Subject: 3-inch-class FPV quadcopter, 300 a year

Hello,

We run a flying school and a small web shop. Our pupils want a light 3-inch-class quadcopter for freestyle, flown through video goggles. We expect to sell 300 a year.

With its battery it must stay under 250 g, so that it remains in the lightest legal class. With propellers on, it has to fit a case pocket 240 mm wide and 205 mm long. Pilots bring their own four-cell packs: 14.8 V, 550 to 850 mAh, about 85 g, up to 31 mm wide and 27 mm high, with an XT30 plug. We want thrust of at least seven times the weight. Full throttle should settle near 40,000 rpm on 14.8 V, because our flight settings are made for that. Mixed flying should average 90 W, and an 850 mAh pack should last five minutes.

The HD video unit is fixed. Its board is 30 x 30 mm with M2 holes on a 25.5 mm square, and it takes 5 V and 5 W. The camera is 12.4 mm wide, 13.4 high and 9 deep, has an 11.6 mm lens and no threads. It should look up about 30 degrees and be adjustable by hand by at least 4 degrees either way. Seen from above, no blade may come within 45 degrees of straight ahead.

Beginners will crash it. A one-metre fall onto grass, nose first, must not hurt the camera. Propellers must be a catalogue article and change with one hex key. The craft will also lie in hot cars, at up to 60 °C.

Parts and labour should come to no more than 190 euros, without the video unit and battery. The maker is a two-person drone workshop. Its printers cannot run soft filament, and there is money for one mould only.

Kind regards,
Flying school and shop

**Design reasoning**

**What the weight and the pocket leave**

I plan on 115 g without the battery. With the 85 g pack that makes 200 g, or 1.96 N, so each rotor carries 0.49 N in a hover. Seven times the weight is 13.7 N, or 3.4 N a rotor. A one-metre fall brings 0.2 x 9.81 x 1 = 2 J. If turf stops it in 20 mm, the nose takes about 100 N.

**Choices that shape the craft**

| Question | Taken | Also weighed | Why it loses |
|---|---|---|---|
| Propeller | 89 mm (3.5 inch) | 76 mm | ideal hover power rises by 89/76, or 17 % |
| | | 102 mm | 102 + 5 + 102 = 209 mm long, over 205 |
| Motor rectangle | 94 long, 128 wide | 116 mm square, the largest in the pocket | blades begin 35° from straight ahead |
| Lower frame | one plate with four arms | bolted arms | more pieces, screws and labour |
| Plate material | phenolic laminate | carbon laminate | much stiffer, but dearer, and it conducts beside boards and aerials; yet crashes call for it in the lower plate |
| Electronics | one combined board under the video board | separate controller and drive boards | a third layer, and more soldering |
| Camera hold | soft moulded block | hard printed bracket | passes vibration on, and the camera has no threads to hold it |

**Keeping the blades out of the picture**

The motors stand at x ±47 and y ±64. The discs then clear each other by 94 - 89 = 5 mm fore and aft. The lens is at x 52.5, beside the front motors, so the blades first appear 51° from straight ahead. The inner edge of each disc is at y 19.5, which leaves 4 mm beside a centred pack 31 mm wide.

**Rotor drives**

Each propeller sits directly on a bought 1504 outrunner.

- **Speed:** 3,600 rpm per volt gives 53,300 rpm unloaded on 14.8 V, so 40,000 loaded is within reach. At 3,000 rpm per volt it would be 44,400, with only 1.5 V left to drive the current.
- **Torque:** the propeller asks about 29 mN m at 40,000 rpm. The motor makes 2.65 mN m per ampere, or 34 mN m at its 13 A peak, before losses. A hover asks about 29 x 0.49/4.5 = 3 mN m, against 14 lasting.
- **Thrust:** 0.029 N m x 4,189 rad/s = 121 W. An ideal 89 mm disc would lift 6.0 N with that. At a figure of merit of 0.65 it lifts 4.5 N.
- **Bearings:** two 2 x 5 x 2.5 bearings sit 7.8 mm apart between centres. A clip and washer under the lower one hold the rotor down against its thrust.
- **Propeller:** two M2 screws 5 mm apart carry the torque, 0.029/0.005 = 5.8 N each. One key undoes them.

**Arms in a cheaper laminate**

The lower plate is 4 mm thick. Its arms are about 10.5 mm wide at the root and 7 at the waist. The weakest section runs through a spare screw hole in the root, 17.8 mm from the craft's centre, where about 10.4 mm of width is left. Full thrust bends it by 4.5 x 61.6 = 277 N mm. With a section modulus of 10.4 x 4²/6 = 28 mm³ that is 10 MPa. Trebled at the hole's edge it is 30, against about 100 for such laminate, so strength in flight is no issue.

Stiffness is the price of this material. At 7 GPa and a mean width of 8 mm over the arm's free 55.4 mm, the motor rises about 0.85 mm at full thrust. With some 12 g at its end, the arm's first bending mode is near 105 Hz, which the rotors pass at 6,300 rpm. The hover is near 13,000.

**Fifteen millimetres between the decks**

The boards stand on four M2 x 18 screws. From the lower plate up to the top of the video shield the stack is 12.7 mm. The battery strap passes over it and takes 1.2, which leaves 1.1 mm. The screws end 1.0 mm below the upper deck.

The control board is 35 mm square and is turned by 45°, so that each edge faces an arm and the motor wires run straight in.

**A nose that shields the lens**

Two 2.5 mm side plates stand 14 mm apart, with front edges that slope to suit the camera. These edges are at least 1.4 mm ahead of the lens at any tilt. The plates are 0.08 mm taller between the decks than the 15 mm spacers, so the top screws clamp them. The soft block between them holds the camera in a round seat, with 5° of tilt either way.

**How each piece is made**

| Piece | Material | Process | What it asks of the shape |
|---|---|---|---|
| Bottom, top and camera plates | phenolic laminate | drilled and routed, one set-up each | flat, worked from one face, corners relieved for the cutter |
| Camera mount | TPU | moulded, with one slide | 0.6° draft; this is the one mould |
| Capacitor cap, antenna holder | PETG | printed upright | flat foot, springy 0.8 mm walls |
| Control board | FR4 | etched, machine placed | holes on 25.5 mm |
| Motors, propellers, spacers, screws, radio parts, straps | various | bought | catalogue interfaces |

At 300 a year, routing and printing need no tools of their own. PETG keeps its shape at 60 °C, where PLA would soften.

**Wires that cannot be swapped**

Three wires run along each arm under cloth tape. The battery lead is tied to a front spacer's sleeve, which takes its pull off the board. A 470 µF capacitor lies between the front spacers.

The video unit draws 5 W / 5 V = 1 A, which USB must never feed. Its plug therefore has five ways and is 6.1 mm wide. The receiver's socket has four ways and a 5.1 mm mouth.

**Building and mending it**

1. Screw the studs, spacers and motors to the lower plate.
2. Lower the control board on its grommets, solder the motor wires and tape them down.
3. Fit the battery lead, capacitor, receiver and antennas, and push in both plugs.
4. Add the video board.
5. Lower the finished camera cage astride the capacitor.
6. Screw down the top plate, thread the straps and fit the propellers last.

Four countersunk screws open the body again.

**Check against the brief**

| Target | Verdict |
|---|---|
| Under 250 g with battery | met by estimate: 115 + 85 = 200 g; to be weighed |
| 240 x 205 mm | met: 128 + 89 = 217 wide, 94 + 89 = 183 long |
| Pack and XT30 plug | pack met: 116 mm round, 150 mm straps; plug fits, but is overloaded: 52 A on 30 A |
| Thrust seven times weight | 4 x 4.5/1.96 = 9.2 by estimate, for two seconds, then 6.4, which misses; to be tested |
| About 40,000 rpm | to be tested; held two seconds at most |
| 90 W mean | about 6 A x 14.8 V = 89 W by estimate; to be tested |
| Five minutes on 850 mAh | 80 % of 12.6 Wh at 90 W gives 6.7 min; to be tested |
| Video unit's interfaces | board met: M2 on 25.5 mm; supply contacts open, with no margin: 1 A on a 1 A rating |
| Camera 30°, ±4° | met: 30°, ±5° |
| No blade within 45° | met: 50.6° at the steepest tilt |
| One-metre fall | to be tested; if turf hurts the lens, the edges must lead further |
| Catalogue propellers, one key | met: bought 3.5 x 2 inch, 1.5 mm key |
| 60 °C in a car | to be tested: PETG keeps its shape, but the printed clips are under spring load and may relax; ASA if so |
| One mould, no soft printing | met: only the camera mount |
| 190 euros | not costed; prices and labour must be summed before release, with a carbon bottom plate; phenolic for the other plates, the one-piece frame, the combined board and bought motors serve it |

Weak spots that stay open:

- A broken arm means a new bottom plate. About 36 N upward on an arm's tip brings the root to 100 MPa, near the limit of such laminate. A fall's 100 N there would break it, so the plate needs carbon laminate.
- The arm's 105 Hz mode may need filtering in the flight controller.
- Full throttle draws over 4 x 13 = 52 A through a plug rated at 30 A. The controller eases off after two seconds. Held to 30 A, thrust falls to about 9.2 x (30/52)^(2/3) = 6.4 times the weight, so the buyer must be asked for a larger plug, and whether to add a fuse. There is no fuse.
- The video plug's contacts run at their full 1 A rating; a six-way plug must double supply and ground.
- The control board's temperature is not worked out, and must be measured on the first craft.
- The board's side corners stand 2 mm outside the lower plate, whose flanks must grow to cover them.

design.py (build123d, millimetres) builds the pieces and their assembly, and ends with product, the parts list, where each made piece names the folder of its shop programs. Its other words: bodies: what moves as one, the first standing still; joins: how the copies of a body hold; joints: a tree, each at 0 in the pose drawn; holds_by: the pair that keeps a setting, or hand, or load; stops: copies that meet at the end of a range; cables: drawn only; order: each copy with the way it comes from, and how far; show: about six seconds of the product at work; in_place: wound, tied or threaded where it sits; yearly: how many are made in a year; spec: the ratings, loads, sizes and flows of such a product; drives: what moves each axis; tools: tool points with their payload; balances: it walks, flies, swims or balances; tolerances: datums, sizes and fits that matter, by piece. Part 1 of 2:

FILE: design.py
"""+x is the nose."""
import functools
import math

from build123d import *


# ---------------------------------------------------------------- frame
MOTOR_X, MOTOR_Y = 47, 64
ARM = math.hypot(MOTOR_X, MOTOR_Y)
ARM_ANGLE = math.degrees(math.atan2(MOTOR_Y, MOTOR_X))
BUTTON_D, BUTTON_H, SUNK_D = 3.5, 1.2, 3.8  # M2 button and countersunk heads
M2, M2_CLEAR, M2_CORE, M2_PITCH = 2, 2.2, 1.6, 0.4
BOTTOM_T, TOP_T, SIDE_T, DECK_GAP = 4, 2, 2.5, 15
BELLY = BUTTON_H  # the craft stands on its screw heads
PAD = BELLY + BOTTOM_T
DECK = PAD + DECK_GAP
TOP = DECK + TOP_T
EDGE = 0.5  # chamfer round the bottom plate
RELIEF_R, TAB_L, TAB_PLAY = 0.8, 5.2, 0.1
NIP, TAB_PUSH = 0.08, 0.04  # the side plates stand higher than the spacers, so that the top screws clamp them; the foot's tab is a push fit along its slot
FRONT_POST, REAR_POST = (26, 12.4), (-46.5, 9.4)
POSTS = [(x, s * y) for x, y in (FRONT_POST, REAR_POST) for s in (1, -1)]
DECK_SPACER_D, CAGE_SPACER_D, SPACER_THREAD = 4, 3.5, 6
CAGE_W = 14
SIDE_Y = (CAGE_W + SIDE_T) / 2
TOP_TAB_X, FOOT_TAB_X, NOSE_TAB_X = 22.9, 41, 50.5
BOARD_HOLES, SMALL_HOLES, REAR_BAY_X = 25.5, 20, -25.5  # standard board patterns
STUD_R = BOARD_HOLES / math.sqrt(2)
STUDS = [(STUD_R, 0), (0, STUD_R), (-STUD_R, 0), (0, -STUD_R)]
SHAFT_CLEAR, MOTOR_CIRCLE, MOTOR_CIRCLE_MAX = 5.2, 9, 12

# One edge of an arm, root to pad: distance from the middle, half width, corner radius.
ARM_ROOT, ARM_WAIST = (24, 5.3, 0), (47, 3.7, 60)
ARM_EDGE = [ARM_WAIST, (63, 3.5, 12), (70, 6.8, 5), (88.3, 6.8, 3)]
ARM_TIP = (96.8, 0, 2)
TIP_WINDOW = [(85.2, 0, 0.9), (88, 3.7, 0.9), (92.6, 0, 0.9), (88, -3.7, 0.9)]
# Left half of the bottom plate between its arms: x, y, corner radius.
NOSE = [(56.5, 0, 4), (55, 5.6, 1), (53.6, SIDE_Y - SIDE_T / 2 - TAB_PLAY, 0), (NOSE_TAB_X - 1, SIDE_Y - SIDE_T / 2 - TAB_PLAY, RELIEF_R), (NOSE_TAB_X - 1, SIDE_Y + SIDE_T / 2 + TAB_PLAY, RELIEF_R),
        (53.2, SIDE_Y + SIDE_T / 2 + TAB_PLAY, 0), (51.5, 12.2, 1), (32, 12.2, 4), (27.5, 14.9, 2), (17.8, 14.9, 1.5)]
FLANK = [(6.2, 17.6, 1.2), (3.6, 17.6, 1), (2, 21, 2), (-2, 21, 2), (-3.6, 17.6, 1), (-6.2, 17.6, 1.2)]
TAIL = [(-16.9, 13.8, 1.5), (-35, 13.8, 2), (-38.6, 16, 2.5), (-49.6, 10.2, 2.4), (-48.4, 5.5, 2), (-48.4, 0, 0)]
# Lattice windows, of which the left ones are listed
LATTICE_MID = [[(7.8, 0), (12, 5.6), (14.9, 0), (12, -5.6)], [(21.6, 0), (27, 7.4), (32.4, 0), (27, -7.4)], [(45.5, 4.9), (53.5, 0), (45.5, -4.9)],
               [(-7.8, 0), (-12, -5.6), (-14.9, 0), (-12, 5.6)], [(-27.5, 0), (-34, -6.4), (-34, 6.4)]]
LATTICE_SIDE = [[(14.2, 7.4), (17.4, 11.4), (19.4, 10.4), (19.4, 3.3), (16.4, 3.3)], [(31, 6.2), (43, 5), (43, 1.1), (34.6, 1.1)], [(-3.6, 14.6), (-0.9, 9), (0.9, 9), (3.6, 14.6)],
                [(-17.6, 4.2), (-20, 11), (-33, 11), (-33, 8.8), (-25, 1.2), (-21.5, 1.2)], [(-36.6, 1.2), (-36.6, 7), (-41, 9.8), (-44, 5.5), (-44, 1.2)]]
WINDOW_R = 0.9

# Left half of the top plate, nose to tail.
CAGE_BACK_X = 31.8
TOP_HALF = [(27.2, 0, 4), (29.2, 4.4, 3), (32.6, 5.2, 0.5), (32.6, SIDE_Y - SIDE_T / 2 - TAB_PLAY, 0), (CAGE_BACK_X - 0.9, SIDE_Y - SIDE_T / 2 - TAB_PLAY, RELIEF_R), (CAGE_BACK_X - 0.9, SIDE_Y + SIDE_T / 2 + TAB_PLAY, RELIEF_R),
            (33, SIDE_Y + SIDE_T / 2 + TAB_PLAY, 0), (33, 11.6, 1), (31, 14.9, 1), (19.4, 14.9, 1.5), (17, 12.3, 1.5), (-12.4, 12.3, 1.5), (-14.4, 14.4, 1.5), (-16.6, 14.4, 1.5), (-19.4, 11.7, 1.5),
            (-48.9, 11.7, 2.3), (-48.9, 8.2, 2), (-40.6, 0, 2)]
TAIL_WINDOW = [(-43.2, 6.7), (-40, 9.3), (-32.7, 7.4), (-32.7, 4), (-36.5, 0.9)]
FRONT_STRAP_X, REAR_STRAP_X = 0.5, -25.5
FRONT_SLOT, REAR_SLOT = (0, 7.35, 19, 2.7), (REAR_STRAP_X, 5.6, 11.2, 2.6)  # x, y, length, width
TIE_SLOTS_X, TIE_SLOT_Y, TIE_SLOT = (-15, 14.6), 7.6, (2.5, 3.1)
MID_WINDOW = (-14.9, 7.2, 5.9, 2)  # x, length, width, corner radius
SLIT_W = 1.6
SLITS = [[(-8.7, -2.9), (-8.7, 2.6), (-3.2, -2.4)], [(10.4, -3.8), (10.4, 2), (12.7, 2.4)]]

# ---------------------------------------------------------------- camera cage, in its own frame: a along the line of sight, b up across it
CAGE_X, CAGE_Z, CAGE_LEAN = 52, 20.85, 30
CAGE_POST_B, CAGE_R = 11.7, 2.5
UPPER_WINDOW = [(-4.5, 10.2), (-11.3, 10.2), (-14.4, 3.5), (-4.5, 3.5)]
LOWER_WINDOW = [(-4.5, -3.5), (-15.3, -3.5), (-7.4, -8.6), (-4.5, -8.6)]
CAMERA_SLOT = (-9.5, 9.8, 2.2)  # middle, length, width
LEG_BACK_X, LEG_FRONT_X, HEEL_X, PORTAL_Z = 20.6, 23.2, 36.1, 17  # a leg behind the capacitor and a heel before it carry the top plate's pressure
SIDE_REAR = [(18, DECK + NIP, 0.5), (LEG_BACK_X, 15.5, 3), (LEG_BACK_X, PAD, 0.3), (LEG_FRONT_X, PAD, 0.3), (LEG_FRONT_X, PORTAL_Z, RELIEF_R), (HEEL_X, PORTAL_Z, 4), (HEEL_X, PAD, 0.3)]
MOUNT_BACK, MOUNT_NICK, MOUNT_GAP_A, MOUNT_GAP_B, KEY_H = -15.5, 1.5, -4, 4.5, 2.2
SQUEEZE, DRAFT = 0.1, 0.6  # of the soft mount, on each face that it grips; degrees
PIVOT_A, TILT, LIP_B = -10, 5, 6.2
CAMERA_L, CAMERA_W, CAMERA_H = 9, 12.4, 13.4  # body of the DJI O4 Air Unit's camera, which has no threads and is made to lie in a soft mount
LENS_D, LENS_FRONT, GLASS_D = 11.6, 0.6, 9
SEAT_R = math.hypot(CAMERA_L, CAMERA_H) / 2 - SQUEEZE
MOUTH_R = LENS_D / 2 * math.cos(math.radians(TILT)) + (LENS_FRONT - PIVOT_A - 0.6) * math.sin(math.radians(TILT))
POCKET_B = CAMERA_H / 2 * math.cos(math.radians(TILT)) + CAMERA_L / 2 * math.sin(math.radians(TILT))

# ---------------------------------------------------------------- motor, bought complete and balanced, from the pad up; its inside
BASE_D, FLANGE_T, SEAT_D, SEAT_Z, TUBE_D, TUBE_Z, TUBE_BORE = 13, 2.6, 6.9, 5.6, 6.4, 10.3, 4.3
SCALLOP_AT, SCALLOP_R, BREAK = 6.9, 2.6, 0.2
SHAFT_D, BEARING_D, BEARING_W, RACE_D, BALL_TRACK, BALL_D = 2, 5, 2.5, 2.9, 3.5, 1
WASHER_T, END_PLAY = 0.3, 0.1
CLIP_D, CLIP_T, GROOVE_D, GROOVE_W = 4, 0.4, 1.5, 0.45
SHAFT_FOOT, PILOT_D, SHAFT_TOP = -1.5, 1.5, 17.6
TEETH, STATOR_D, STATOR_L, YOKE_D, TOOTH_W, SHOE_T, SLOT_OPEN, COIL_END = 9, 15, 4, 8.2, 1.3, 0.55, 1, 0.7
LINK_Z, TAIL_AT, TAIL_D = 4.2, 5.7, 0.7
POLES, AIR_GAP, MAGNET_T, MAGNET_L, MAGNET_ARC, COMB_L = 12, 0.2, 0.8, 4.4, 25, 0.8
BELL_D, BELL_BORE, BELL_Z, ROOF_Z, RIM_Z, BOSS_D, BOSS_Z, CROWN = 19.7, 18.8, 3.3, 10.6, 11.2, 9, 13.2, (5.4, 12.4)
SPOKES, SPOKE_W, WEB_R = 10, 0.8, 5
RING_Z, LIP_Z, LIP_D, BOND = 5, 9.8, 15.8, 0.02
MAGNET_R = STATOR_D / 2 + AIR_GAP

# ---------------------------------------------------------------- propeller, bought: 3.5 inches across, 2 inches of pitch
HUB_D, HUB_H, HUB_SCREWS, ROOT_R, HUB_EDGE_R = 10.2, 5.6, 5, 0.4, 0.3
DIMPLE_AT, DIMPLE_D, DIMPLE_DEPTH = 3.2, 1.8, 0.3
PROP_D, BLADES, BLADE_PHASE, CAMBER, BLADE_LAND = 89, 3, -38, 0.02, 0.2
# Along the blade: x, leading edge y and z, trailing edge y and z, thickness. The trailing edge has a corner where root and blade meet.
BLADE_ROOT = [(2.4, 3.8, 3.9, -2.7, 1.5, 2), (5, 6, 4.5, -2.7, 1, 1.8), (8.5, 7.5, 5.4, -2.9, 0, 1.4), (12.5, 8.2, 6, -3.3, -1, 1.2)]
BLADE = [BLADE_ROOT[-1], (16, 8.4, 5.6, -1.9, -0.2, 1.1), (20, 8.6, 5, -0.8, 0.9, 1), (25, 8.5, 4.6, 0, 1.8, 0.9), (30, 8.1, 4.2, 0.4, 2.2, 0.8), (35, 7.3, 3.7, 0.3, 2.2, 0.7),
         (39, 6.1, 3.1, 0, 2.1, 0.6), (42, 4.3, 2.6, -0.3, 1.9, 0.5), (44.6, 0.4, 2, -0.7, 1.9, 0.3)]
# Name, corner, hand (1: anticlockwise from above), angle of the propeller's screws.
ROTORS = [("front left", 1, 1, 1, 92), ("front right", 1, -1, -1, 24), ("rear right", -1, -1, 1, 35), ("rear left", -1, 1, -1, 205)]

# ---------------------------------------------------------------- boards, which stand turned by 45 degrees
NUT_AF, NUT_H, GROMMET_D, GROMMET_WAIST, GROMMET_LIP, VIDEO_LIP = 4, 1.6, 4.5, 3, 1.2, 2
BOARD_W, BOARD_T, BOARD_R, BOARD_TURN = 35, 1.6, 4.5, 45
BOARD_Z = PAD + NUT_H + GROMMET_LIP
BOARD_TOP = BOARD_Z + BOARD_T
# Places along an edge, anticlockwise from its middle; edges 0 to 3 face the front left, rear left, rear right and front right arms.
PHASE_PADS, PAD_IN, PHASE_HOLE = (-8.4, -4.5, -0.6), 15.9, 1.3
BATTERY_PADS, BATTERY_IN, BATTERY_HOLE = (3.9, 8.1), 15.3, 2.7  # plus, minus
CAP_PADS_IN, CAP_PADS_AT = (12.6, 10.6), 2.4
SOCKET_AT, SOCKET_IN = 5.9, 14.8
SH_PITCH, RECEIVER_WAYS, VIDEO_WAYS = 1, 4, 5  # JST SH; the video plug is too wide for the receiver's socket, which USB feeds
VIDEO_W, VIDEO_T, SHIELD_W, SHIELD_UP = 30, 1, 20, 2.5
VIDEO_Z = BOARD_TOP + GROMMET_LIP + NUT_H + VIDEO_LIP
CAP_D, CAP_L, CAP_LEGS, CAP_X, CAP_END_Y = 10, 12.5, 5, 30, 5  # with room for a can 0.5 thicker and 1.5 longer
CLIP_L, CLIP_MOUTH, LEG_ROOM, HOLDER_WALL = 10, 8.6, 1.8, 0.8
CAP_Z = PAD + HOLDER_WALL + CAP_D / 2
RECEIVER, RECEIVER_X = (11, 17, 3), -37

# ---------------------------------------------------------------- antennas, straps, leads
MAST_D, MAST_Z, MAST_TOP, BAR_H, SOCKET_TOP = 2.9, 8.8, 32.5, 2.4, 15
GRIP, EYE_SLIT = 0.1, 0.8  # the printed holders are slit, and spring onto spacers and capacitor by so much across
EYE_D, EYE_H = DECK_SPACER_D - GRIP, DECK_GAP - 0.3
EYE_R, SOCKET_R = EYE_D / 2 + HOLDER_WALL, MAST_D / 2 + HOLDER_WALL
TIE_W, TIE_T, MAST_TIE_Z, LEAD_TIE_Z = 1.8, 0.8, 13.6, 14.4
DIPOLE_D, DIPOLE_Z, WHIP_D, TIE_LEAN = 1.4, 10.4, 0.9, 30
DIPOLE_TIPS = [(-46.8, -30.5, 9), (-43.5, 22.5, 7.6)]
DIPOLE_X = REAR_POST[0] - EYE_R - DIPOLE_D / 2
STRAP_W, STRAP_T, BUCKLE_L, BUCKLE_W, BUCKLE_WIRE = 10, 1.2, 15, 4.2, 1.5
UNDER, OVER = DECK - STRAP_T / 2, TOP + STRAP_T / 2
# Middle line of each strap from its buckle on: y, z, bend radius. Both are 150 long, for a pack of 31 x 27; their tails lie rolled up and folded away
FOLD = 0.7
FRONT_TAIL = [(-21.5, 11, FOLD), (-21.5, 19.4, FOLD), (-29.4, 17.7, 10), (-34, 14, FOLD), (-26.9, 11, 1.6), (-22.9, 12.1, FOLD), (-22.9, 17.7, FOLD), (-28.8, 16.4, 4), (-31.4, 14.4, FOLD),
              (-26.8, 12.5, FOLD), (-24.3, 13.2, FOLD), (-24.3, 16, FOLD), (-28.6, 15, 0)]
REAR_TAIL = [(5.6, UNDER), (12.4, UNDER), (12.4, 18.1), (-13, 18.1), (-13, 16.6), (14.6, 16.6), (14.6, 15.1), (3, 15.1), (3, 13.2), (-17.5, 13.2), (-17.5, 11.7), (4, 11.7)]
FRONT_STRAP = [(16.6, 34.5, 0), (16.4, 27, 8), (13.6, UNDER, 1.2), (7.3, UNDER, FOLD), (7.3, OVER + 0.3, 2.4), (0, OVER + 1.2, 14), (-7.3, OVER + 0.3, 2.4), (-7.3, UNDER, FOLD), (-14, UNDER, 6),
               (-22, 21, 14), (-30, 19, 12), (-36.6, 13.6, 1.2), (-27, 9.6, 3), *FRONT_TAIL]
REAR_STRAP = [(-17.6, 17.6, 0), (-14.4, UNDER, 4), (-5.6, UNDER, FOLD), (-5.6, OVER + 0.5, 2.6), (0, OVER + 1.9, 8), (5.6, OVER + 0.5, 2.6), *[(*p, FOLD) for p in REAR_TAIL]]
FRONT_BUCKLE_TURN, REAR_BUCKLE_TURN = 135, 212
WIRE_D, TAPE_T, TAPE_FROM, TAPE_TO, SLEEVE_L, SLEEVE_WALL = 1.4, 0.35, 30, 40, 7.7, 0.5
WIRE_Z = SLEEVE_WALL + WIRE_D / 2
LEAD_D, LEAD_SLEEVE_D, LEAD_SLEEVE_L = 2.9, 3.7, 14
PLUG_W, PLUG_T, PLUG_L, PLUG_PINS, PLUG_CUPS = 10.2, 5.2, 11, 5, 3  # XT30
PLUG = Plane((12.4, 27.3, 55.6), x_dir=(0.58, -0.55, 0.6), z_dir=(-0.64, 0.15, 0.756))

LOW = (Align.CENTER, Align.CENTER, Align.MIN)
HIGH = (Align.CENTER, Align.CENTER, Align.MAX)


# ================================================================ sketch helpers
def turned(x, y, angle):
    a = math.radians(angle)
    return x * math.cos(a) - y * math.sin(a), x * math.sin(a) + y * math.cos(a)


def rounded(corners, radius=0):
    """A face through corners (x, y) or (x, y, radius)."""
    with BuildSketch(mode=Mode.PRIVATE) as sketch:
        with BuildLine():
            FilletPolyline(*[c[:2] for c in corners], radius=[c[2] if len(c) > 2 else radius for c in corners], close=True)
        make_face()
    face = sketch.sketch.face()
    return face if face.normal_at().Z > 0 else -face


def both_sides(half):
    """The whole outline from its left half, which starts and ends on the middle line."""
    return half + [(x, -y, r) for x, y, r in half[-2:0:-1]]


def flipped(corners):
    return [(c[0], -c[1], *c[2:]) for c in corners]


def tab_slot(length):
    """The slot for a side plate's tab, its corners relieved for the cutter."""
    width, inset = SIDE_T + 2 * TAB_PLAY, RELIEF_R * math.sqrt(2)
    with BuildSketch(mode=Mode.PRIVATE) as sketch:
        Rectangle(length, width)
        with GridLocations(length - inset + 0.1, width - inset + 0.1, 2, 2):
            Circle(RELIEF_R)
    return sketch.sketch


def in_cage(a, b, *radius):
    """A point of the cage's frame as x and z of the craft."""
    x, z = turned(a, b, CAGE_LEAN)
    return (CAGE_X + x, CAGE_Z + z, *radius)


def on_edge(edge, out, along):
    """A place on the control board, in its own frame."""
    return turned(out, along, 90 * edge)


def spun(profile):
    """The solid that a profile of (radius, z) sweeps about z."""
    with BuildPart(mode=Mode.PRIVATE) as part:
        with BuildSketch(Plane.XZ):
            add(rounded(profile))
        revolve(axis=Axis.Z)
    return part.part


def ring(outer, inner, height):
    with BuildPart() as part:
        with BuildSketch():
            Circle(outer / 2)
            Circle(inner / 2, mode=Mode.SUBTRACT)
        extrude(amount=height)
    return part.part


def arm_outline(angle):
    side = [(r, -w, c) for r, w, c in ARM_EDGE] + [ARM_TIP] + ARM_EDGE[::-1]
    return [(*turned(r, w, angle), c) for r, w, c in side]


def bottom_holes():
    """All M2 holes: spacers, board studs and the spare board patterns."""
    spare = {(x + s * side / 2, t * side / 2) for x in (0, REAR_BAY_X) for side in (BOARD_HOLES, SMALL_HOLES) for s in (1, -1) for t in (1, -1)}
    return POSTS + STUDS + sorted(spare)


def make_bottom_plate():
    arms = [Rot(0, 0, a) for a in (ARM_ANGLE, 180 - ARM_ANGLE, 180 + ARM_ANGLE, -ARM_ANGLE)]
    half = NOSE + arm_outline(ARM_ANGLE) + FLANK + arm_outline(180 - ARM_ANGLE) + TAIL
    with BuildPart() as plate:
        with BuildSketch():
            add(rounded(both_sides(half)))
        extrude(amount=BOTTOM_T)
        chamfer(plate.faces().sort_by(Axis.Z)[-1].edges(), EDGE)
        with BuildSketch():
            for window in LATTICE_MID + LATTICE_SIDE + [flipped(w) for w in LATTICE_SIDE]:
                add(rounded(window, WINDOW_R))
            with Locations((FOOT_TAB_X, SIDE_Y), (FOOT_TAB_X, -SIDE_Y)):
                add(tab_slot(TAB_L - TAB_PUSH))
            with Locations(*bottom_holes()):
                Circle(M2_CLEAR / 2)
            with Locations(*arms):
                add(rounded(TIP_WINDOW))
                with Locations((ARM, 0)):
                    Circle(SHAFT_CLEAR / 2)
                    with PolarLocations((MOTOR_CIRCLE + MOTOR_CIRCLE_MAX) / 4, 4, 45):  # M2 motor patterns of 9 to 12
                        SlotCenterToCenter((MOTOR_CIRCLE_MAX - MOTOR_CIRCLE) / 2, M2_CLEAR)
        extrude(amount=BOTTOM_T, mode=Mode.SUBTRACT)
    return plate.part


def make_top_plate():
    with BuildPart() as plate:
        with BuildSketch():
            add(rounded(both_sides(TOP_HALF)))
            for window in (TAIL_WINDOW, flipped(TAIL_WINDOW)):
                add(rounded(window, WINDOW_R), mode=Mode.SUBTRACT)
            for x, y, length, width in (FRONT_SLOT, REAR_SLOT):
                with Locations((x, y), (x, -y)):
                    RectangleRounded(length, width, RELIEF_R, mode=Mode.SUBTRACT)
            with Locations(*[(x, s * TIE_SLOT_Y) for x in TIE_SLOTS_X for s in (1, -1)]):
                RectangleRounded(*TIE_SLOT, WINDOW_R, mode=Mode.SUBTRACT)
            with Locations((MID_WINDOW[0], 0)):
                RectangleRounded(*MID_WINDOW[1:], mode=Mode.SUBTRACT)
            for slit in SLITS:
                for a, b in zip(slit, slit[1:]):
                    SlotCenterPoint((Vector(a) + Vector(b)) / 2, b, SLIT_W, mode=Mode.SUBTRACT)
            with Locations((TOP_TAB_X, SIDE_Y), (TOP_TAB_X, -SIDE_Y)):
                add(tab_slot(TAB_L + 2 * TAB_PLAY), mode=Mode.SUBTRACT)
        extrude(amount=TOP_T)
        with Locations(*[(x, y, TOP_T) for x, y in POSTS]):
            CounterSinkHole(M2_CLEAR / 2, SUNK_D / 2, counter_sink_angle=90)
    return plate.part


def make_camera_plate():
    """Drawn in the craft's x and z."""
    front, crest = CAGE_R, CAGE_POST_B + CAGE_R
    back_a = (CAGE_BACK_X - CAGE_X + crest * math.sin(math.radians(CAGE_LEAN))) / math.cos(math.radians(CAGE_LEAN))
    top_tab, foot_tab = [(x - TAB_L / 2, x + TAB_L / 2) for x in (TOP_TAB_X, FOOT_TAB_X)]
    toe, shoulder = BELLY + 0.4, DECK + NIP
    outline = [in_cage(front, -crest + 1.1, CAGE_R), in_cage(front, crest, CAGE_R), in_cage(back_a, crest, 1), (CAGE_BACK_X, shoulder), (top_tab[1], shoulder), (top_tab[1], TOP), (top_tab[0], TOP), (top_tab[0], shoulder), *SIDE_REAR,
               (foot_tab[0], PAD), (foot_tab[0], toe), (foot_tab[1], toe), (foot_tab[1], PAD), (NOSE_TAB_X, PAD), (NOSE_TAB_X, toe), (53.6, toe, 1)]
    inset = RELIEF_R / math.sqrt(2) - 0.05
    reliefs = [(CAGE_BACK_X - inset, shoulder + inset), (top_tab[1] + inset, shoulder + inset), (top_tab[0] - inset, shoulder + inset),
               (foot_tab[0] - inset, PAD - inset), (foot_tab[1] + inset, PAD - inset), (NOSE_TAB_X - inset, PAD - inset)]
    with BuildPart() as plate:
        with BuildSketch():
            add(rounded(outline))
            with Locations(*reliefs):
                Circle(RELIEF_R, mode=Mode.SUBTRACT)
            with Locations(Location((CAGE_X, CAGE_Z), CAGE_LEAN)):
                for window in (UPPER_WINDOW, LOWER_WINDOW):
                    add(rounded(window, WINDOW_R), mode=Mode.SUBTRACT)
                with Locations((CAMERA_SLOT[0], 0)):
                    SlotOverall(*CAMERA_SLOT[1:], mode=Mode.SUBTRACT)
                with Locations((0, CAGE_POST_B), (0, -CAGE_POST_B)):
                    Circle(M2_CLEAR / 2, mode=Mode.SUBTRACT)
        extrude(amount=SIDE_T)
    return plate.part


def spacer(d, length):
    """A round standoff, tapped M2 from each end."""
    r, c = d / 2, BREAK
    end = [(M2_CORE / 2, SPACER_THREAD), (M2 / 2, SPACER_THREAD), (M2 / 2, 0), (r - c, 0), (r, c)]
    with BuildPart() as part:
        add(spun(end + [(x, length - z) for x, z in end[::-1]]))
    return part.part


def make_deck_spacer():
    return spacer(DECK_SPACER_D, DECK_GAP)


def make_cage_spacer():
    return spacer(CAGE_SPACER_D, CAGE_W)


# ================================================================ camera mount and printed holders
def camera_room():
    """The pocket and the lens's mouth, in the cage's frame. The seat is round about the pivot: it grips the camera's four edges at any tilt."""
    slope = math.tan(math.radians(DRAFT))
    with BuildPart(mode=Mode.PRIVATE) as room:
        with BuildSketch():
            with Locations((PIVOT_A, 0)):
                Circle(SEAT_R)
                Rectangle(2 * SEAT_R, 2 * POCKET_B, mode=Mode.INTERSECT)
                Rectangle(SEAT_R + 1, 2 * LIP_B, align=(Align.MAX, Align.CENTER))  # the camera is pushed in between two lips
        extrude(amount=CAGE_W / 2, both=True)
        with BuildSketch(Plane.YZ.offset(PIVOT_A + SEAT_R)):
            Rectangle(2 * SEAT_R, CAMERA_W)
        extrude(amount=-2 * SEAT_R - 1, taper=-DRAFT, mode=Mode.INTERSECT)
        reach = CAGE_R + 1 - PIVOT_A
        with BuildPart(mode=Mode.PRIVATE) as mouth:
            with Locations(Plane.YZ.offset(PIVOT_A)):
                Cone(MOUTH_R + (LENS_FRONT - PIVOT_A) * slope, MOUTH_R - (CAGE_R + 1 - LENS_FRONT) * slope, reach, align=LOW)
            Box(2 * reach, 2 * SEAT_R, CAMERA_W - 2 * SQUEEZE, mode=Mode.INTERSECT)
        add(mouth.part)
    return room.part


def make_camera_mount():
    """In the cage's frame: x along the line of sight, y up, z across."""
    front, crest, r = CAGE_R - 0.05, CAGE_POST_B + CAGE_R - 0.05, CAGE_R - 0.05
    lean, half = math.radians(CAGE_LEAN), (CAGE_W + SQUEEZE) / 2
    sole = lambda b: (PAD + 0.3 - CAGE_Z - b * math.cos(lean)) / math.sin(lean)
    heel = (PAD + 0.3 - CAGE_Z - MOUNT_BACK * math.sin(lean)) / math.cos(lean)
    with BuildPart() as mount:
        with BuildSketch():
            add(rounded([(front, -crest, r), (front, -MOUNT_GAP_B), (MOUNT_GAP_A, -MOUNT_GAP_B), (MOUNT_GAP_A, MOUNT_GAP_B), (front, MOUNT_GAP_B), (front, crest, r),
                         (MOUNT_BACK + MOUNT_NICK, crest), (MOUNT_BACK, crest - MOUNT_NICK / math.tan(lean)), (MOUNT_BACK, heel), (sole(-crest), -crest)]))
            with Locations((0, CAGE_POST_B), (0, -CAGE_POST_B)):
                Circle(CAGE_SPACER_D / 2 - SQUEEZE, mode=Mode.SUBTRACT)
        extrude(amount=half, taper=DRAFT)
        with BuildSketch(Plane.XY.offset(half)):  # keys, which are pressed into the side plates' windows
            for window in (UPPER_WINDOW, LOWER_WINDOW):
                add(rounded(window, WINDOW_R))
            offset(amount=SQUEEZE)
        extrude(amount=KEY_H, taper=5 * DRAFT)
        mirror(about=Plane.XY)
        add(camera_room(), mode=Mode.SUBTRACT)
    return mount.part


def slit_sleeve():
    """Springs onto a deck spacer; its slit faces +x."""
    with BuildPart(mode=Mode.PRIVATE) as sleeve:
        with BuildSketch():
            Circle(EYE_R)
            Circle(EYE_D / 2, mode=Mode.SUBTRACT)
            Rectangle(EYE_R, EYE_SLIT, align=(Align.MIN, Align.CENTER), mode=Mode.SUBTRACT)
        extrude(amount=EYE_H)
    return sleeve.part


def make_antenna_holder():
    """Two sleeves on the rear spacers, and between them a socket that ends in a cradle, into which a tie draws the video antenna"""
    with BuildPart() as holder:
        Box(3, 2 * REAR_POST[1] - EYE_D, BAR_H, align=LOW)
        with Locations((0, REAR_POST[1]), (0, -REAR_POST[1])):
            add(slit_sleeve())
        Cylinder(SOCKET_R, SOCKET_TOP - PAD, align=LOW)
        with Locations((0, 0, MAST_Z - PAD)):
            Cylinder(MAST_D / 2, SOCKET_TOP, align=LOW, mode=Mode.SUBTRACT)
        with Locations((-0.8, 0, 0.8)):  # the slit, through which the coaxial lead is laid in
            Box(2 * SOCKET_R, 1.6, SOCKET_TOP, align=(Align.MIN, Align.CENTER, Align.MIN), mode=Mode.SUBTRACT)
        with Locations((0, 0, MAST_TIE_Z - TIE_W - PAD)):  # the cradle
            Box(SOCKET_R, 2 * SOCKET_R, SOCKET_TOP, align=(Align.MIN, Align.CENTER, Align.MIN), mode=Mode.SUBTRACT)
    return holder.part


def make_capacitor_cap():
    """A springy clip round the capacitor and a cup over its legs, on a strip between two sleeves on the front spacers"""
    x, axis_z, bore = FRONT_POST[0] - CAP_X, CAP_Z - PAD, (CAP_D - GRIP) / 2
    outer, eyes = bore + HOLDER_WALL, [(x, s * FRONT_POST[1] - CAP_END_Y) for s in (1, -1)]
    with BuildPart() as cap:
        with BuildSketch():
            with Locations((x, -CAP_END_Y)):
                Rectangle(2 * EYE_R - HOLDER_WALL, 2 * FRONT_POST[1])
            with Locations(*eyes):
                Circle(EYE_D / 2, mode=Mode.SUBTRACT)
                Rectangle(EYE_R, EYE_SLIT, align=(Align.MIN, Align.CENTER), mode=Mode.SUBTRACT)
        extrude(amount=HOLDER_WALL)
        with Locations(*eyes):
            add(slit_sleeve())
        for start, length in ((CLIP_L, CLIP_L - HOLDER_WALL), (0, LEG_ROOM + HOLDER_WALL)):  # the clip stands free of the cup
            with BuildSketch(Plane.XZ.offset(start)):
                with Locations((0, axis_z)):
                    Circle(outer)
                Rectangle(2 * bore - 2, axis_z, align=(Align.CENTER, Align.MIN))
            extrude(amount=-length)
        with BuildSketch(Plane.XZ):
            with Locations((0, axis_z)):
                Circle(bore)
                Rectangle(CLIP_MOUTH, CAP_D, align=(Align.CENTER, Align.MIN))
        extrude(amount=CLIP_L, mode=Mode.SUBTRACT)
        with Locations((-outer, 0, axis_z - (CAP_LEGS + LEG_ROOM) / 2)):  # room for the legs and their wires, open to the rear and the top
            Box(outer + LEG_ROOM / 2, LEG_ROOM, CAP_D, align=Align.MIN, mode=Mode.SUBTRACT)
    return cap.part


# ================================================================ motor
def make_motor_base():
    seat, bore, c = BEARING_D / 2, TUBE_BORE / 2, BREAK
    with BuildPart() as base:
        add(spun([(seat + c, 0), (BASE_D / 2, 0), (BASE_D / 2, FLANGE_T), (SEAT_D / 2, FLANGE_T), (SEAT_D / 2, SEAT_Z), (TUBE_D / 2, SEAT_Z), (TUBE_D / 2, TUBE_Z - c), (TUBE_D / 2 - c, TUBE_Z),
                  (seat + c, TUBE_Z), (seat, TUBE_Z - c), (seat, TUBE_Z - BEARING_W), (bore, TUBE_Z - BEARING_W), (bore, BEARING_W), (seat, BEARING_W), (seat, c)]))
        with BuildSketch():
            with PolarLocations(MOTOR_CIRCLE / 2, 4, 45):  # M2 on the 9 mm circle
                Circle(M2 / 2)
            with PolarLocations(SCALLOP_AT, 4):  # the wires leave by any of these
                Circle(SCALLOP_R)
        extrude(amount=FLANGE_T, mode=Mode.SUBTRACT)
    return base.part


def make_stator_core():
    with BuildPart() as core:
        with BuildSketch(Plane.XY.offset(SEAT_Z)):
            Circle(STATOR_D / 2)
            Circle(STATOR_D / 2 - SHOE_T, mode=Mode.SUBTRACT)
            with PolarLocations(STATOR_D / 2, TEETH):
                Rectangle(3 * SHOE_T, SLOT_OPEN, mode=Mode.SUBTRACT)
            with PolarLocations(0, TEETH, 180 / TEETH):
                Rectangle(STATOR_D / 2 - SHOE_T / 2, TOOTH_W, align=(Align.MIN, Align.CENTER))
            Circle(YOKE_D / 2)
            Circle(TUBE_D / 2 + BOND, mode=Mode.SUBTRACT)
        extrude(amount=STATOR_L)
    return core.part


def winding_tails():
    """The three ends of the winding, which turn outward to their wires."""
    with BuildPart(mode=Mode.PRIVATE) as tails:
        with Locations(*[(-TAIL_AT, k * WIRE_D, WIRE_Z) for k in (-1, 0, 1)]):
            Box(TAIL_D, TAIL_D, LINK_Z - WIRE_Z + TAIL_D, align=LOW)
            with Locations((TAIL_D / 2, 0, 0)):
                Box(SCALLOP_AT - TAIL_AT + TAIL_D / 2, TAIL_D, TAIL_D, align=(Align.MAX, Align.CENTER, Align.CENTER))
    return tails.part


def make_stator_winding():
    """Nine coils, their links and their tails."""
    inner, outer = YOKE_D / 2 + 0.1, STATOR_D / 2 - SHOE_T - 0.3
    with BuildPart(mode=Mode.PRIVATE) as coil:
        for x, width in ((inner, 2.7), (outer, 4)):
            with BuildSketch(Plane((x, 0, SEAT_Z + STATOR_L / 2), x_dir=(0, 1, 0), z_dir=(1, 0, 0))):
                RectangleRounded(width, STATOR_L + 2 * COIL_END, 1)
        loft()
        with Locations((0, 0, SEAT_Z)):
            Box(STATOR_D, TOOTH_W, STATOR_L, align=LOW, mode=Mode.SUBTRACT)
    with BuildPart() as winding:
        with PolarLocations(0, TEETH, 180 / TEETH):
            add(coil.part)
        with BuildSketch(Plane.XY.offset(LINK_Z)):
            Circle(6.2)
            Circle(5, mode=Mode.SUBTRACT)
        extrude(amount=0.9)
        add(winding_tails())
    return winding.part


def make_wire_sleeve():
    """Sleeves the three wires, and ends in a boot that is bonded into a scallop of the base and holds each tail and its joint in a cell of its own."""
    with BuildPart() as sleeve:
        with BuildSketch():
            with Locations((-SCALLOP_AT, 0)):
                Circle(SCALLOP_R)
            split(bisect_by=Plane.YZ.offset(-SCALLOP_AT))
        extrude(amount=LINK_Z)
        with BuildSketch(Plane.YZ.offset(-SCALLOP_AT)):
            with Locations((0, WIRE_Z)):
                RectangleRounded(3 * WIRE_D + 2 * SLEEVE_WALL, 2 * WIRE_Z, 0.9)
                SlotOverall(3 * WIRE_D, WIRE_D, mode=Mode.SUBTRACT)
        extrude(amount=-SLEEVE_L)
        add(winding_tails(), mode=Mode.SUBTRACT)
    return sleeve.part


def make_bearing_outer():
    bore, rim, w = RACE_D / 2 + 0.03, TUBE_BORE / 2, BEARING_W
    with BuildPart() as outer:
        add(spun([(bore, 0.2), (rim, 0.2), (rim, 0), (BEARING_D / 2, 0), (BEARING_D / 2, w), (rim, w), (rim, w - 0.2), (bore, w - 0.2)]))
        with Locations((0, 0, w / 2)):
            Torus(BALL_TRACK / 2, BALL_D / 2)
    return outer.part


def make_bearing_inner():
    with BuildPart() as inner:
        add(ring(RACE_D, SHAFT_D, BEARING_W))
        with Locations((0, 0, BEARING_W / 2)):
            Torus(BALL_TRACK / 2, BALL_D / 2 + 0.02, mode=Mode.SUBTRACT)
    return inner.part


def make_shim():
    return ring(RACE_D, SHAFT_D + 0.05, WASHER_T)


def make_clip():
    with BuildPart() as clip:
        with BuildSketch():
            Circle(CLIP_D / 2)
            Circle(GROOVE_D / 2, mode=Mode.SUBTRACT)
            Polygon((0, -0.62), (0.8, -0.62), (2, -1), (2, 1), (0.8, 0.62), (0, 0.62), align=None, mode=Mode.SUBTRACT)
        extrude(amount=CLIP_T)
    return clip.part


GROOVE_Z = -WASHER_T - END_PLAY - CLIP_T
SHOULDER_Z = BOSS_Z - 0.1


def make_shaft():
    """The bell is pressed and bonded against its collar, which rests on the upper bearing."""
    r, collar, g, p, c = SHAFT_D / 2, RACE_D / 2, GROOVE_D / 2, PILOT_D / 2, BREAK
    with BuildPart() as shaft:
        add(spun([(0, SHAFT_FOOT), (r - c, SHAFT_FOOT), (r, SHAFT_FOOT + c), (r, GROOVE_Z), (g, GROOVE_Z), (g, GROOVE_Z + GROOVE_W), (r, GROOVE_Z + GROOVE_W),
                  (r, TUBE_Z), (collar, TUBE_Z), (collar, ROOF_Z), (r, ROOF_Z), (r, SHOULDER_Z - 0.3), (p, SHOULDER_Z), (p, SHAFT_TOP - c), (p - c, SHAFT_TOP), (0, SHAFT_TOP)]))
    return shaft.part


def bell_window():
    """The opening between two spokes, about +x; it runs out through the rim."""
    half = 180 / SPOKES
    root, tip = turned(WEB_R, -SPOKE_W / 2, half), turned(BELL_D / 2 + 1, -SPOKE_W / 2, half)
    return rounded([(*root, RELIEF_R), (root[0], -root[1], RELIEF_R), (tip[0], -tip[1]), tip])


def make_bell():
    r, bore, hole, c = BELL_D / 2, BELL_BORE / 2, SHAFT_D / 2, BREAK
    with BuildPart() as bell:
        add(spun([(bore + c, BELL_Z), (r, BELL_Z), (r, RIM_Z - 0.4), (r - 0.4, RIM_Z), CROWN, (BOSS_D / 2, BOSS_Z), (hole, BOSS_Z), (hole, ROOF_Z), (bore, ROOF_Z), (bore, BELL_Z + c)]))
        with BuildSketch(Plane.XY.offset(ROOF_Z - 0.1)):
            with PolarLocations(0, SPOKES, 180 / SPOKES):
                add(bell_window())
            with PolarLocations(HUB_SCREWS / 2, 2):  # M2 for the propeller
                Circle(M2 / 2)
        extrude(amount=BOSS_Z, mode=Mode.SUBTRACT)
    return bell.part


def make_flux_ring():
    """The back iron, with a comb under its lip that spaces the magnets."""
    r, bore, c = BELL_BORE / 2 - BOND, MAGNET_R + MAGNET_T + BOND, BREAK
    with BuildPart() as flux_ring:
        add(spun([(bore, RING_Z), (r, RING_Z), (r, ROOF_Z - c), (r - c, ROOF_Z), (LIP_D / 2, ROOF_Z), (LIP_D / 2, LIP_Z), (bore, LIP_Z)]))
        with BuildPart(mode=Mode.PRIVATE) as tooth:
            with BuildSketch(Plane.XZ):
                with Locations((bore, LIP_Z)):
                    Rectangle(bore - LIP_D / 2, COMB_L, align=(Align.MAX, Align.MAX))
            revolve(axis=Axis.Z, revolution_arc=360 / POLES - MAGNET_ARC)
        with PolarLocations(0, POLES, MAGNET_ARC):
            add(tooth.part)
    return flux_ring.part


def make_magnet():
    with BuildPart() as magnet:
        with BuildSketch(Plane.XZ):
            with Locations((MAGNET_R, LIP_Z)):
                Rectangle(MAGNET_T, MAGNET_L, align=(Align.MIN, Align.MAX))
        revolve(axis=Axis.Z, revolution_arc=MAGNET_ARC)
    return magnet.part


# ================================================================ propellers
def mean_line(row, f):
    """y and z of a blade's cambered middle, at the share f of the chord behind the leading edge."""
    x, y0, z0, y1, z1, t = row
    return y0 + (y1 - y0) * f, z0 + (z1 - z0) * f + 4 * CAMBER * (y0 - y1) * f * (1 - f)


def aerofoil(row):
    """Round at the front, thickest at a third of the chord, and running out to a fine edge."""
    t = row[-1]
    land = BLADE_LAND + max(0, t - BLADE[0][-1])  # the edge thickens toward the hub
    half = lambda f: 1.3 * (t - land / 4) * math.sqrt(f) * (1 - f) + land / 2 * f
    turns = [k / 6 for k in range(-6, 7)]
    points = [(row[0], (p := mean_line(row, s * s))[0], p[1] + math.copysign(half(s * s), s)) for s in turns]
    skin = Edge.make_spline([Vector(p) for p in points], parameters=turns)
    return Face(Wire([skin, Edge.make_line(points[-1], points[0])]))


@functools.cache
def make_propeller_ccw():
    root, blade = [loft([aerofoil(row) for row in rows]) for rows in (BLADE_ROOT, BLADE)]
    with BuildPart() as propeller:
        with BuildSketch():
            Circle(HUB_D / 2)
        extrude(amount=HUB_H, taper=DRAFT)
        with PolarLocations(0, BLADES, BLADE_PHASE):
            add(root)
        hub_wall = propeller.faces().filter_by(GeomType.CONE)
        fillet(hub_wall.edges().filter_by(GeomType.BSPLINE), ROOT_R)
        fillet(propeller.edges().filter_by(GeomType.CIRCLE).sort_by(Axis.Z)[-1], HUB_EDGE_R)
        with PolarLocations(0, BLADES, BLADE_PHASE):
            add(blade)
        Cylinder(PROP_D / 2, 4 * HUB_H, mode=Mode.INTERSECT)
        with BuildSketch():  # T-mount: 1.5 pilot, two M2 on 5
            Circle(PILOT_D / 2)
            with PolarLocations(HUB_SCREWS / 2, 2):
                Circle(M2_CLEAR / 2)
        extrude(amount=HUB_H, mode=Mode.SUBTRACT)
        with BuildSketch(Plane.XY.offset(HUB_H)):
            with PolarLocations(DIMPLE_AT, 2, 90):
                Circle(DIMPLE_D / 2)
        extrude(amount=-DIMPLE_DEPTH, mode=Mode.SUBTRACT)
    return propeller.part


def make_propeller_cw():
    return mirror(make_propeller_ccw(), Plane.XZ)


# ================================================================ boards and what is plugged to them
def make_control_board():
    """Flight controller and four motor drives on the standard 25.5 mm pattern."""
    with BuildPart() as board:
        with BuildSketch():
            RectangleRounded(BOARD_W, BOARD_W, BOARD_R)
            with GridLocations(BOARD_HOLES, BOARD_HOLES, 2, 2):
                Circle(GROMMET_WAIST / 2, mode=Mode.SUBTRACT)
            with Locations(*[on_edge(edge, PAD_IN, along) for edge in range(4) for along in PHASE_PADS]):
                Circle(PHASE_HOLE / 2, mode=Mode.SUBTRACT)
            with Locations(*[on_edge(0, BATTERY_IN, along) for along in BATTERY_PADS]):
                Circle(BATTERY_HOLE / 2, mode=Mode.SUBTRACT)
        extrude(amount=BOARD_T)
    return board.part


def make_video_board():
    with BuildPart() as board:
        with BuildSketch():
            RectangleRounded(VIDEO_W + 0.5, VIDEO_W + 0.5, 2.5)
            with GridLocations(BOARD_HOLES, BOARD_HOLES, 2, 2):
                Circle(GROMMET_WAIST / 2, mode=Mode.SUBTRACT)
        extrude(amount=VIDEO_T)
        with Locations((VIDEO_W / 2, -SOCKET_AT, VIDEO_T), (-VIDEO_W / 2 + 4, SOCKET_AT, VIDEO_T)):  # camera and antenna sockets
            Box(4, 3, 1.4, align=(Align.MAX, Align.CENTER, Align.MIN))
        with Locations((SOCKET_AT, -VIDEO_W / 2, VIDEO_T)):  # supply and serial line
            Box(6, 4, SHIELD_UP, align=(Align.CENTER, Align.MIN, Align.MIN))
    return board.part


def make_video_shield():
    with BuildPart() as shield:
        with BuildSketch():
            RectangleRounded(SHIELD_W, SHIELD_W, 1.5)
        extrude(amount=SHIELD_UP)
    return shield.part


def grommet(below, board):
    r, waist, bore, top = GROMMET_D / 2, GROMMET_WAIST / 2, M2 / 2, below + board + GROMMET_LIP
    with BuildPart() as part:
        add(spun([(bore, 0), (r, 0, 0.5), (r, below), (waist, below), (waist, below + board), (r, below + board), (r, top, 0.5), (bore, top)]))
    return part.part


def make_board_grommet():
    return grommet(GROMMET_LIP, BOARD_T)


def make_video_grommet():
    return grommet(VIDEO_LIP, VIDEO_T)


def sh_mouth(ways):
    return ways * SH_PITCH + 1.1


def sh_socket(ways):
    """JST SH, its mouth toward +x."""
    with BuildPart() as socket:
        Box(4.25, ways * SH_PITCH + 2, 2.9, align=LOW)
        with Locations((1, 0, 1.5)):
            Box(4, sh_mouth(ways), 1.9, mode=Mode.SUBTRACT)
    return socket.part


def sh_plug(ways):
    with BuildPart() as plug:
        with Locations((-1, 0, 1.5)):
            Box(5, sh_mouth(ways) + 0.04, 1.8, align=(Align.MIN, Align.CENTER, Align.CENTER))  # its flanks grip in the socket
        with Locations((3.5, 0, 1.5)):
            Box(1, ways * SH_PITCH + 3, 2.6)
    return plug.part


def make_signal_socket():
    return sh_socket(RECEIVER_WAYS)


def make_signal_plug():
    return sh_plug(RECEIVER_WAYS)


def make_video_socket():
    return sh_socket(VIDEO_WAYS)


def make_video_plug():
    return sh_plug(VIDEO_WAYS)


def make_camera():
    """In the cage's frame, from its pivot."""
    with BuildPart() as camera:
        with BuildSketch(Plane.YZ):
            RectangleRounded(CAMERA_H, CAMERA_W, 1)
        extrude(amount=CAMERA_L / 2, both=True)
        reach = LENS_FRONT - PIVOT_A
        with BuildSketch():
            add(rounded([(0, 0), (reach - 1, 0), (reach - 1, GLASS_D / 2), (reach, GLASS_D / 2), (reach, LENS_D / 2, 0.6), (reach - 3.6, LENS_D / 2), (reach - 4.6, GLASS_D / 2), (0, GLASS_D / 2)]))
        revolve(axis=Axis.X)
    return camera.part


def make_lens():
    seat = LENS_FRONT - PIVOT_A - 1
    with BuildPart() as lens:
        with BuildSketch():
            with BuildLine():
                rim = Polyline((seat + 2.1, 0), (seat, 0), (seat, GLASS_D / 2), (seat + 0.8, GLASS_D / 2))
                TangentArc(rim @ 0, rim @ 1, tangent=(0, 1))
            make_face()
        revolve(axis=Axis.X)
    return lens.part


def make_capacitor():
    with BuildPart() as can:
        r = CAP_D / 2
        add(spun([(0, 0), (r, 0, 0.5), (r, 1.8), (r - 0.3, 2.3), (r, 2.8), (r, CAP_L, 0.5), (0, CAP_L)]))
        with GridLocations(0, CAP_LEGS, 1, 2):
            Cylinder(0.3, LEG_ROOM - 0.1, align=HIGH)
    return can.part


def make_receiver():
    with BuildPart() as receiver:
        Box(*RECEIVER, align=LOW)
        fillet(receiver.edges().filter_by(Axis.X), 0.9)
    return receiver.part


def make_video_antenna():
    with BuildPart() as mast:
        Cylinder(MAST_D / 2, MAST_TOP - MAST_Z, align=LOW)
        fillet(mast.edges().sort_by(Axis.Z)[-1], 0.4)
    return mast.part


def make_receiver_antenna():
    sleeve = REAR_POST[1] + 4
    with BuildPart() as dipole:
        for tip in DIPOLE_TIPS:
            with BuildLine():
                FilletPolyline((0, 0, 0), (0, math.copysign(sleeve + 2, tip[1]), 0), Vector(tip) - Vector(DIPOLE_X, 0, DIPOLE_Z), radius=4)
            with BuildSketch(Plane.XZ):
                Circle(WHIP_D / 2)
            sweep()
        Cylinder(DIPOLE_D / 2, 2 * sleeve, rotation=(90, 0, 0))
        Box(1.8, 7, 2.6, align=(Align.MAX, Align.CENTER, Align.CENTER))  # balun
    return dipole.part


def cable_tie(loop, back):
    """Drawn tight round a face, with its head where the face ends toward -x."""
    with BuildPart() as tie:
        with BuildSketch():
            add(loop)
            offset(amount=TIE_T)
            add(loop, mode=Mode.SUBTRACT)
        extrude(amount=TIE_W / 2, both=True)
        with Locations((back - 0.1, 0, 0)):
            Box(2.4, 3, 3, align=(Align.MAX, Align.CENTER, Align.CENTER))
        with Locations((back - 2.5, 0.5, 0)):  # the cut end
            Box(1, TIE_T, TIE_W, align=(Align.MAX, Align.CENTER, Align.CENTER))
    return tie.part


def across_sleeve():
    """Half the width that a holder's sleeve takes in a leaning tie."""
    lean = math.radians(TIE_LEAN)
    return EYE_R / math.cos(lean) + TIE_W / 2 * math.tan(lean)


def make_cable_tie():
    """Across a rear sleeve and the receiver's antenna, about the spacer's axis."""
    back, half = -EYE_R - DIPOLE_D, across_sleeve()
    return cable_tie(rounded([(EYE_R, -half, 2.8), (EYE_R, half, 2.8), (back, half, 1), (back, -half, 1)]), back)


def make_mast_tie():
    """Round the video antenna and its cradle"""
    with BuildSketch() as loop:
        Circle(SOCKET_R)
        split(bisect_by=Plane.YZ)
        Circle(MAST_D / 2)
        make_hull()
    return cable_tie(loop.face(), -MAST_D / 2)


def make_lead_tie():
    """Round the front left sleeve and both battery wires: it takes their pull off the board and keeps them from the propeller"""
    half = across_sleeve()
    return cable_tie(rounded([(-3, -EYE_R, 2.8), (half, -EYE_R, 2.8), (half, 1.6, 2), (-11.2, 12.4, LEAD_D / 2 + 0.25)]), -4.4)


def make_battery_plug():
    """XT30 male: the shroud toward +z, the solder cups below."""
    with BuildPart() as plug:
        with BuildSketch():
            add(rounded([(-PLUG_W / 2, -PLUG_T / 2, 1.6), (PLUG_W / 2, -PLUG_T / 2, 0.4), (PLUG_W / 2, PLUG_T / 2, 0.4), (-PLUG_W / 2, PLUG_T / 2, 1.6)]))
        extrude(amount=PLUG_L)
        Box(PLUG_W + 0.6, PLUG_T + 0.4, 1.4, align=LOW)
        with BuildSketch(Plane.XY.offset(PLUG_L)):
            RectangleRounded(PLUG_W - 1.4, PLUG_T - 1.2, 1.2)
            with GridLocations(PLUG_PINS, 0, 2, 1):
                Circle(1, mode=Mode.SUBTRACT)
        extrude(amount=-6, mode=Mode.SUBTRACT)
        with GridLocations(PLUG_PINS, 0, 2, 1):
            Cylinder(LEAD_D / 2, PLUG_CUPS, align=HIGH)
    return plug.part

def make_lead_sleeve():
    r, bore = LEAD_SLEEVE_D / 2, LEAD_D / 2
    with BuildPart() as sleeve:
        add(spun([(bore, 0), (r - 0.1, 0), (r - 0.1, -PLUG_CUPS), (r + 0.1, -PLUG_CUPS - 1.5), (r, -LEAD_SLEEVE_L), (bore, -LEAD_SLEEVE_L)]))
    return sleeve.part


# ================================================================ straps and tape
def strap(line):
    """Drawn in the craft's y and z, with a sewn eye round its buckle."""
    middle = FilletPolyline(*[p[:2] for p in line], radius=[p[2] for p in line[1:-1]])
    webbing = Face(Wire(middle.edges()).offset_2d(STRAP_T / 2))
    with BuildPart() as band:
        with BuildSketch():
            add(webbing)
            with Locations(line[0][:2]):
                Circle(BUCKLE_WIRE / 2 + 0.9)
                Circle(BUCKLE_WIRE / 2, mode=Mode.SUBTRACT)
        extrude(amount=STRAP_W / 2, both=True)
    return band.part


def make_front_strap():
    return strap(FRONT_STRAP)


def make_rear_strap():
    return strap(REAR_STRAP)


def make_buckle():
    """An oval wire ring, from the bar that the strap holds."""
    with BuildPart() as buckle:
        with BuildLine():
            FilletPolyline((0, 0, 0), (0, 0, BUCKLE_L / 2), (BUCKLE_W, 0, BUCKLE_L / 2), (BUCKLE_W, 0, 0), radius=BUCKLE_W / 2 - 0.2)
        with BuildSketch():
            Circle(BUCKLE_WIRE / 2)
        sweep()
        mirror(about=Plane.XY)
    return buckle.part


def make_tape():
    """Round an arm and its three wires, in the arm's frame."""
    slope = (ARM_WAIST[1] - ARM_ROOT[1]) / (ARM_WAIST[0] - ARM_ROOT[0])
    with BuildPart() as tape:
        for wall, mode in ((TAPE_T, Mode.ADD), (0, Mode.SUBTRACT)):
            for r in (TAPE_FROM, TAPE_TO):
                w, wires = ARM_ROOT[1] + slope * (r - ARM_ROOT[0]) + wall, 1.5 * WIRE_D + wall / 2
                half = [(w, BELLY - wall), (w, PAD - EDGE + wall), (wires, PAD + WIRE_D + 0.1 + wall)]
                with BuildSketch(Plane.YZ.offset(r)):
                    add(rounded(half + [(-y, z) for y, z in half[::-1]]))
            loft(mode=mode)
    return tape.part


# ================================================================ screws and nuts
def screw(head, length, socket_af, socket_depth):
    """An M2 socket screw under a head given as (radius, z) from the axis outward."""
    r = M2 / 2
    with BuildPart() as part:
        add(spun([*head, (r, -length + 0.24), (r - 0.24, -length), (0, -length)]))
        with BuildSketch(Plane.XY.offset(head[0][1])):
            RegularPolygon(socket_af / 2, 6, major_radius=False)
        extrude(amount=-socket_depth, mode=Mode.SUBTRACT)
    return part.part


def make_button_screw(length):
    return screw([(0, BUTTON_H), (1.2, BUTTON_H, 1.1), (BUTTON_D / 2, 0.25), (BUTTON_D / 2, 0), (M2 / 2, 0)], length, 1.3, 0.9)


def make_sunk_screw(length):
    return screw([(0, 0), (SUNK_D / 2, 0), (M2 / 2, (M2 - SUNK_D) / 2)], length, 1.3, 0.8)


def make_cap_screw(length):
    return screw([(0, 2), (1.75, 2), (1.9, 1.8), (1.9, 0), (M2 / 2, 0)], length, 1.5, 1.1)


def make_nut():
    with BuildPart() as nut:
        with BuildSketch():
            RegularPolygon(NUT_AF / 2, 6, major_radius=False)
        extrude(amount=NUT_H)
        add(spun([(M2 / 2, 0), (2, 0), (2.4, 0.32), (2.4, NUT_H - 0.32), (2, NUT_H), (M2 / 2, NUT_H)]), mode=Mode.INTERSECT)
    return nut.part


# ================================================================ places
LEAN = math.radians(CAGE_LEAN)
SIGHT = (math.cos(LEAN), 0, math.sin(LEAN))
CAGE = Plane((CAGE_X, 0, CAGE_Z), x_dir=SIGHT, z_dir=(0, -1, 0)).location
CAMERA = CAGE * Pos(PIVOT_A, 0, 0)
BOARD = Location((0, 0, BOARD_Z), BOARD_TURN)
VIDEO = Location((0, 0, VIDEO_Z), BOARD_TURN)
FLIP = Rot(180, 0, 0)
ARM_TURNS = [math.degrees(math.atan2(sy * MOTOR_Y, sx * MOTOR_X)) for _, sx, sy, _, _ in ROTORS]
ARMS = [Rot(0, 0, a) for a in ARM_TURNS]
STATORS = [arm * Pos(ARM, 0, PAD) for arm in ARMS]
BELLS = [Location((sx * MOTOR_X, sy * MOTOR_Y, PAD), angle) for _, sx, sy, _, angle in ROTORS]
BEARINGS = [motor * Pos(0, 0, z) for motor in STATORS for z in (0, TUBE_Z - BEARING_W)]
ROTOR_EDGES, RECEIVER_EDGE, VIDEO_EDGE, USB_EDGE = (0, 3, 2, 1), 2, 3, 1
SOCKETS = [BOARD * Location((*on_edge(e, SOCKET_IN, SOCKET_AT), BOARD_T), 90 * e) for e in (RECEIVER_EDGE, VIDEO_EDGE)]
BUTTON_L, STUD_L, MOTOR_SCREW_L, SUNK_L, CAGE_SCREW_L, PROP_SCREW_L = 8, 18, 6, 6, 6, 8

if __name__ == "__main__":
    side_plate, deck_spacer, cage_spacer, nut = make_camera_plate(), make_deck_spacer(), make_cage_spacer(), make_nut()
    base, core, winding, outer, inner = make_motor_base(), make_stator_core(), make_stator_winding(), make_bearing_outer(), make_bearing_inner()
    shaft, bell, flux_ring, magnet, shim, clip = make_shaft(), make_bell(), make_flux_ring(), make_magnet(), make_shim(), make_clip()
    ccw, cw, prop_screw = make_propeller_ccw(), make_propeller_cw(), make_cap_screw(PROP_SCREW_L)
    spacer_screw, stud, motor_screw, cage_screw = [make_button_screw(n) for n in (BUTTON_L, STUD_L, MOTOR_SCREW_L, CAGE_SCREW_L)]
    top_screw, board_grommet, video_grommet = make_sunk_screw(SUNK_L), make_board_grommet(), make_video_grommet()
    tie, buckle, tape, sleeve = make_cable_tie(), make_buckle(), make_tape(), make_wire_sleeve()
    lead_sleeve = make_lead_sleeve()
    assembly = Compound(children=[
        Pos(0, 0, BELLY) * make_bottom_plate(),  # Bottom plate-1
        Pos(0, 0, DECK) * make_top_plate(),  # Top plate-1
        *[Plane.XZ.offset(y).location * side_plate for y in (-CAGE_W / 2 - SIDE_T, CAGE_W / 2)],  # Camera plate
        *[Pos(x, y, PAD) * deck_spacer for x, y in POSTS],  # Deck spacer
        *[Pos(x, y, BELLY) * FLIP * spacer_screw for x, y in POSTS],  # Spacer screw
        *[Pos(x, y, TOP) * top_screw for x, y in POSTS],  # Top screw
        *[CAGE * Pos(0, s * CAGE_POST_B, -CAGE_W / 2) * cage_spacer for s in (1, -1)],  # Cage spacer
        *[CAGE * Pos(0, s * CAGE_POST_B, 0) * side * Pos(0, 0, CAGE_W / 2 + SIDE_T) * cage_screw for side in (FLIP, Rot()) for s in (1, -1)],  # Cage screw
        CAGE * make_camera_mount(),  # Camera mount-1
        CAMERA * make_camera(),  # Camera-1
        CAMERA * make_lens(),  # Camera lens-1
        *[motor * base for motor in STATORS],  # Motor base
        *[motor * core for motor in STATORS],  # Stator core
        *[motor * winding for motor in STATORS],  # Stator winding
        *[seat * outer for seat in BEARINGS],  # Bearing outer ring
        *[seat * inner for seat in BEARINGS],  # Bearing inner ring
        *[motor * Rot(0, 0, 45 + 90 * k) * Pos(MOTOR_CIRCLE / 2, 0, -BOTTOM_T) * FLIP * motor_screw for motor in STATORS for k in range(4)],  # Motor screw
        *[rotor * shaft for rotor in BELLS],  # Motor shaft
        *[rotor * bell for rotor in BELLS],  # Rotor bell
        *[rotor * flux_ring for rotor in BELLS],  # Rotor flux ring
        *[rotor * Rot(0, 0, 360 / POLES * k) * magnet for rotor in BELLS for k in range(POLES)],  # Rotor magnet
        *[rotor * Pos(0, 0, -WASHER_T - END_PLAY) * shim for rotor in BELLS],  # Thrust washer
        *[rotor * Pos(0, 0, GROOVE_Z) * clip for rotor in BELLS],  # Shaft clip
        *[rotor * Pos(0, 0, BOSS_Z) * ccw for rotor in BELLS[0::2]],  # Propeller CCW
        *[rotor * Pos(0, 0, BOSS_Z) * cw for rotor in BELLS[1::2]],  # Propeller CW
        *[rotor * Pos(s * HUB_SCREWS / 2, 0, BOSS_Z + HUB_H) * prop_screw for rotor in BELLS for s in (1, -1)],  # Propeller screw
        *[Pos(x, y, BELLY) * FLIP * stud for x, y in STUDS],  # Board screw
        *[Pos(x, y, PAD) * nut for x, y in STUDS],  # Stud nut
        *[Pos(x, y, PAD + NUT_H) * board_grommet for x, y in STUDS],  # Board grommet
        BOARD * make_control_board(),  # Control board-1
        SOCKETS[0] * make_signal_socket(),  # Signal socket-1
        SOCKETS[1] * make_video_socket(),  # Video socket-1
        SOCKETS[0] * make_signal_plug(),  # Signal plug-1
        SOCKETS[1] * make_video_plug(),  # Video plug-1
        *[Pos(x, y, z) * nut for z in (BOARD_TOP + GROMMET_LIP, VIDEO_Z + VIDEO_T + GROMMET_LIP) for x, y in STUDS],  # Nylon nut
        *[Pos(x, y, VIDEO_Z - VIDEO_LIP) * video_grommet for x, y in STUDS],  # Video grommet
        VIDEO * make_video_board(),  # Video transmitter-1
        VIDEO * Pos(0, 0, VIDEO_T) * make_video_shield(),  # Video shield-1
        Pos(CAP_X, CAP_END_Y, PAD) * make_capacitor_cap(),  # Capacitor cap-1
        Plane.XZ.shift_origin((CAP_X, 0, CAP_Z)).offset(-CAP_END_Y).location * make_capacitor(),  # Capacitor-1
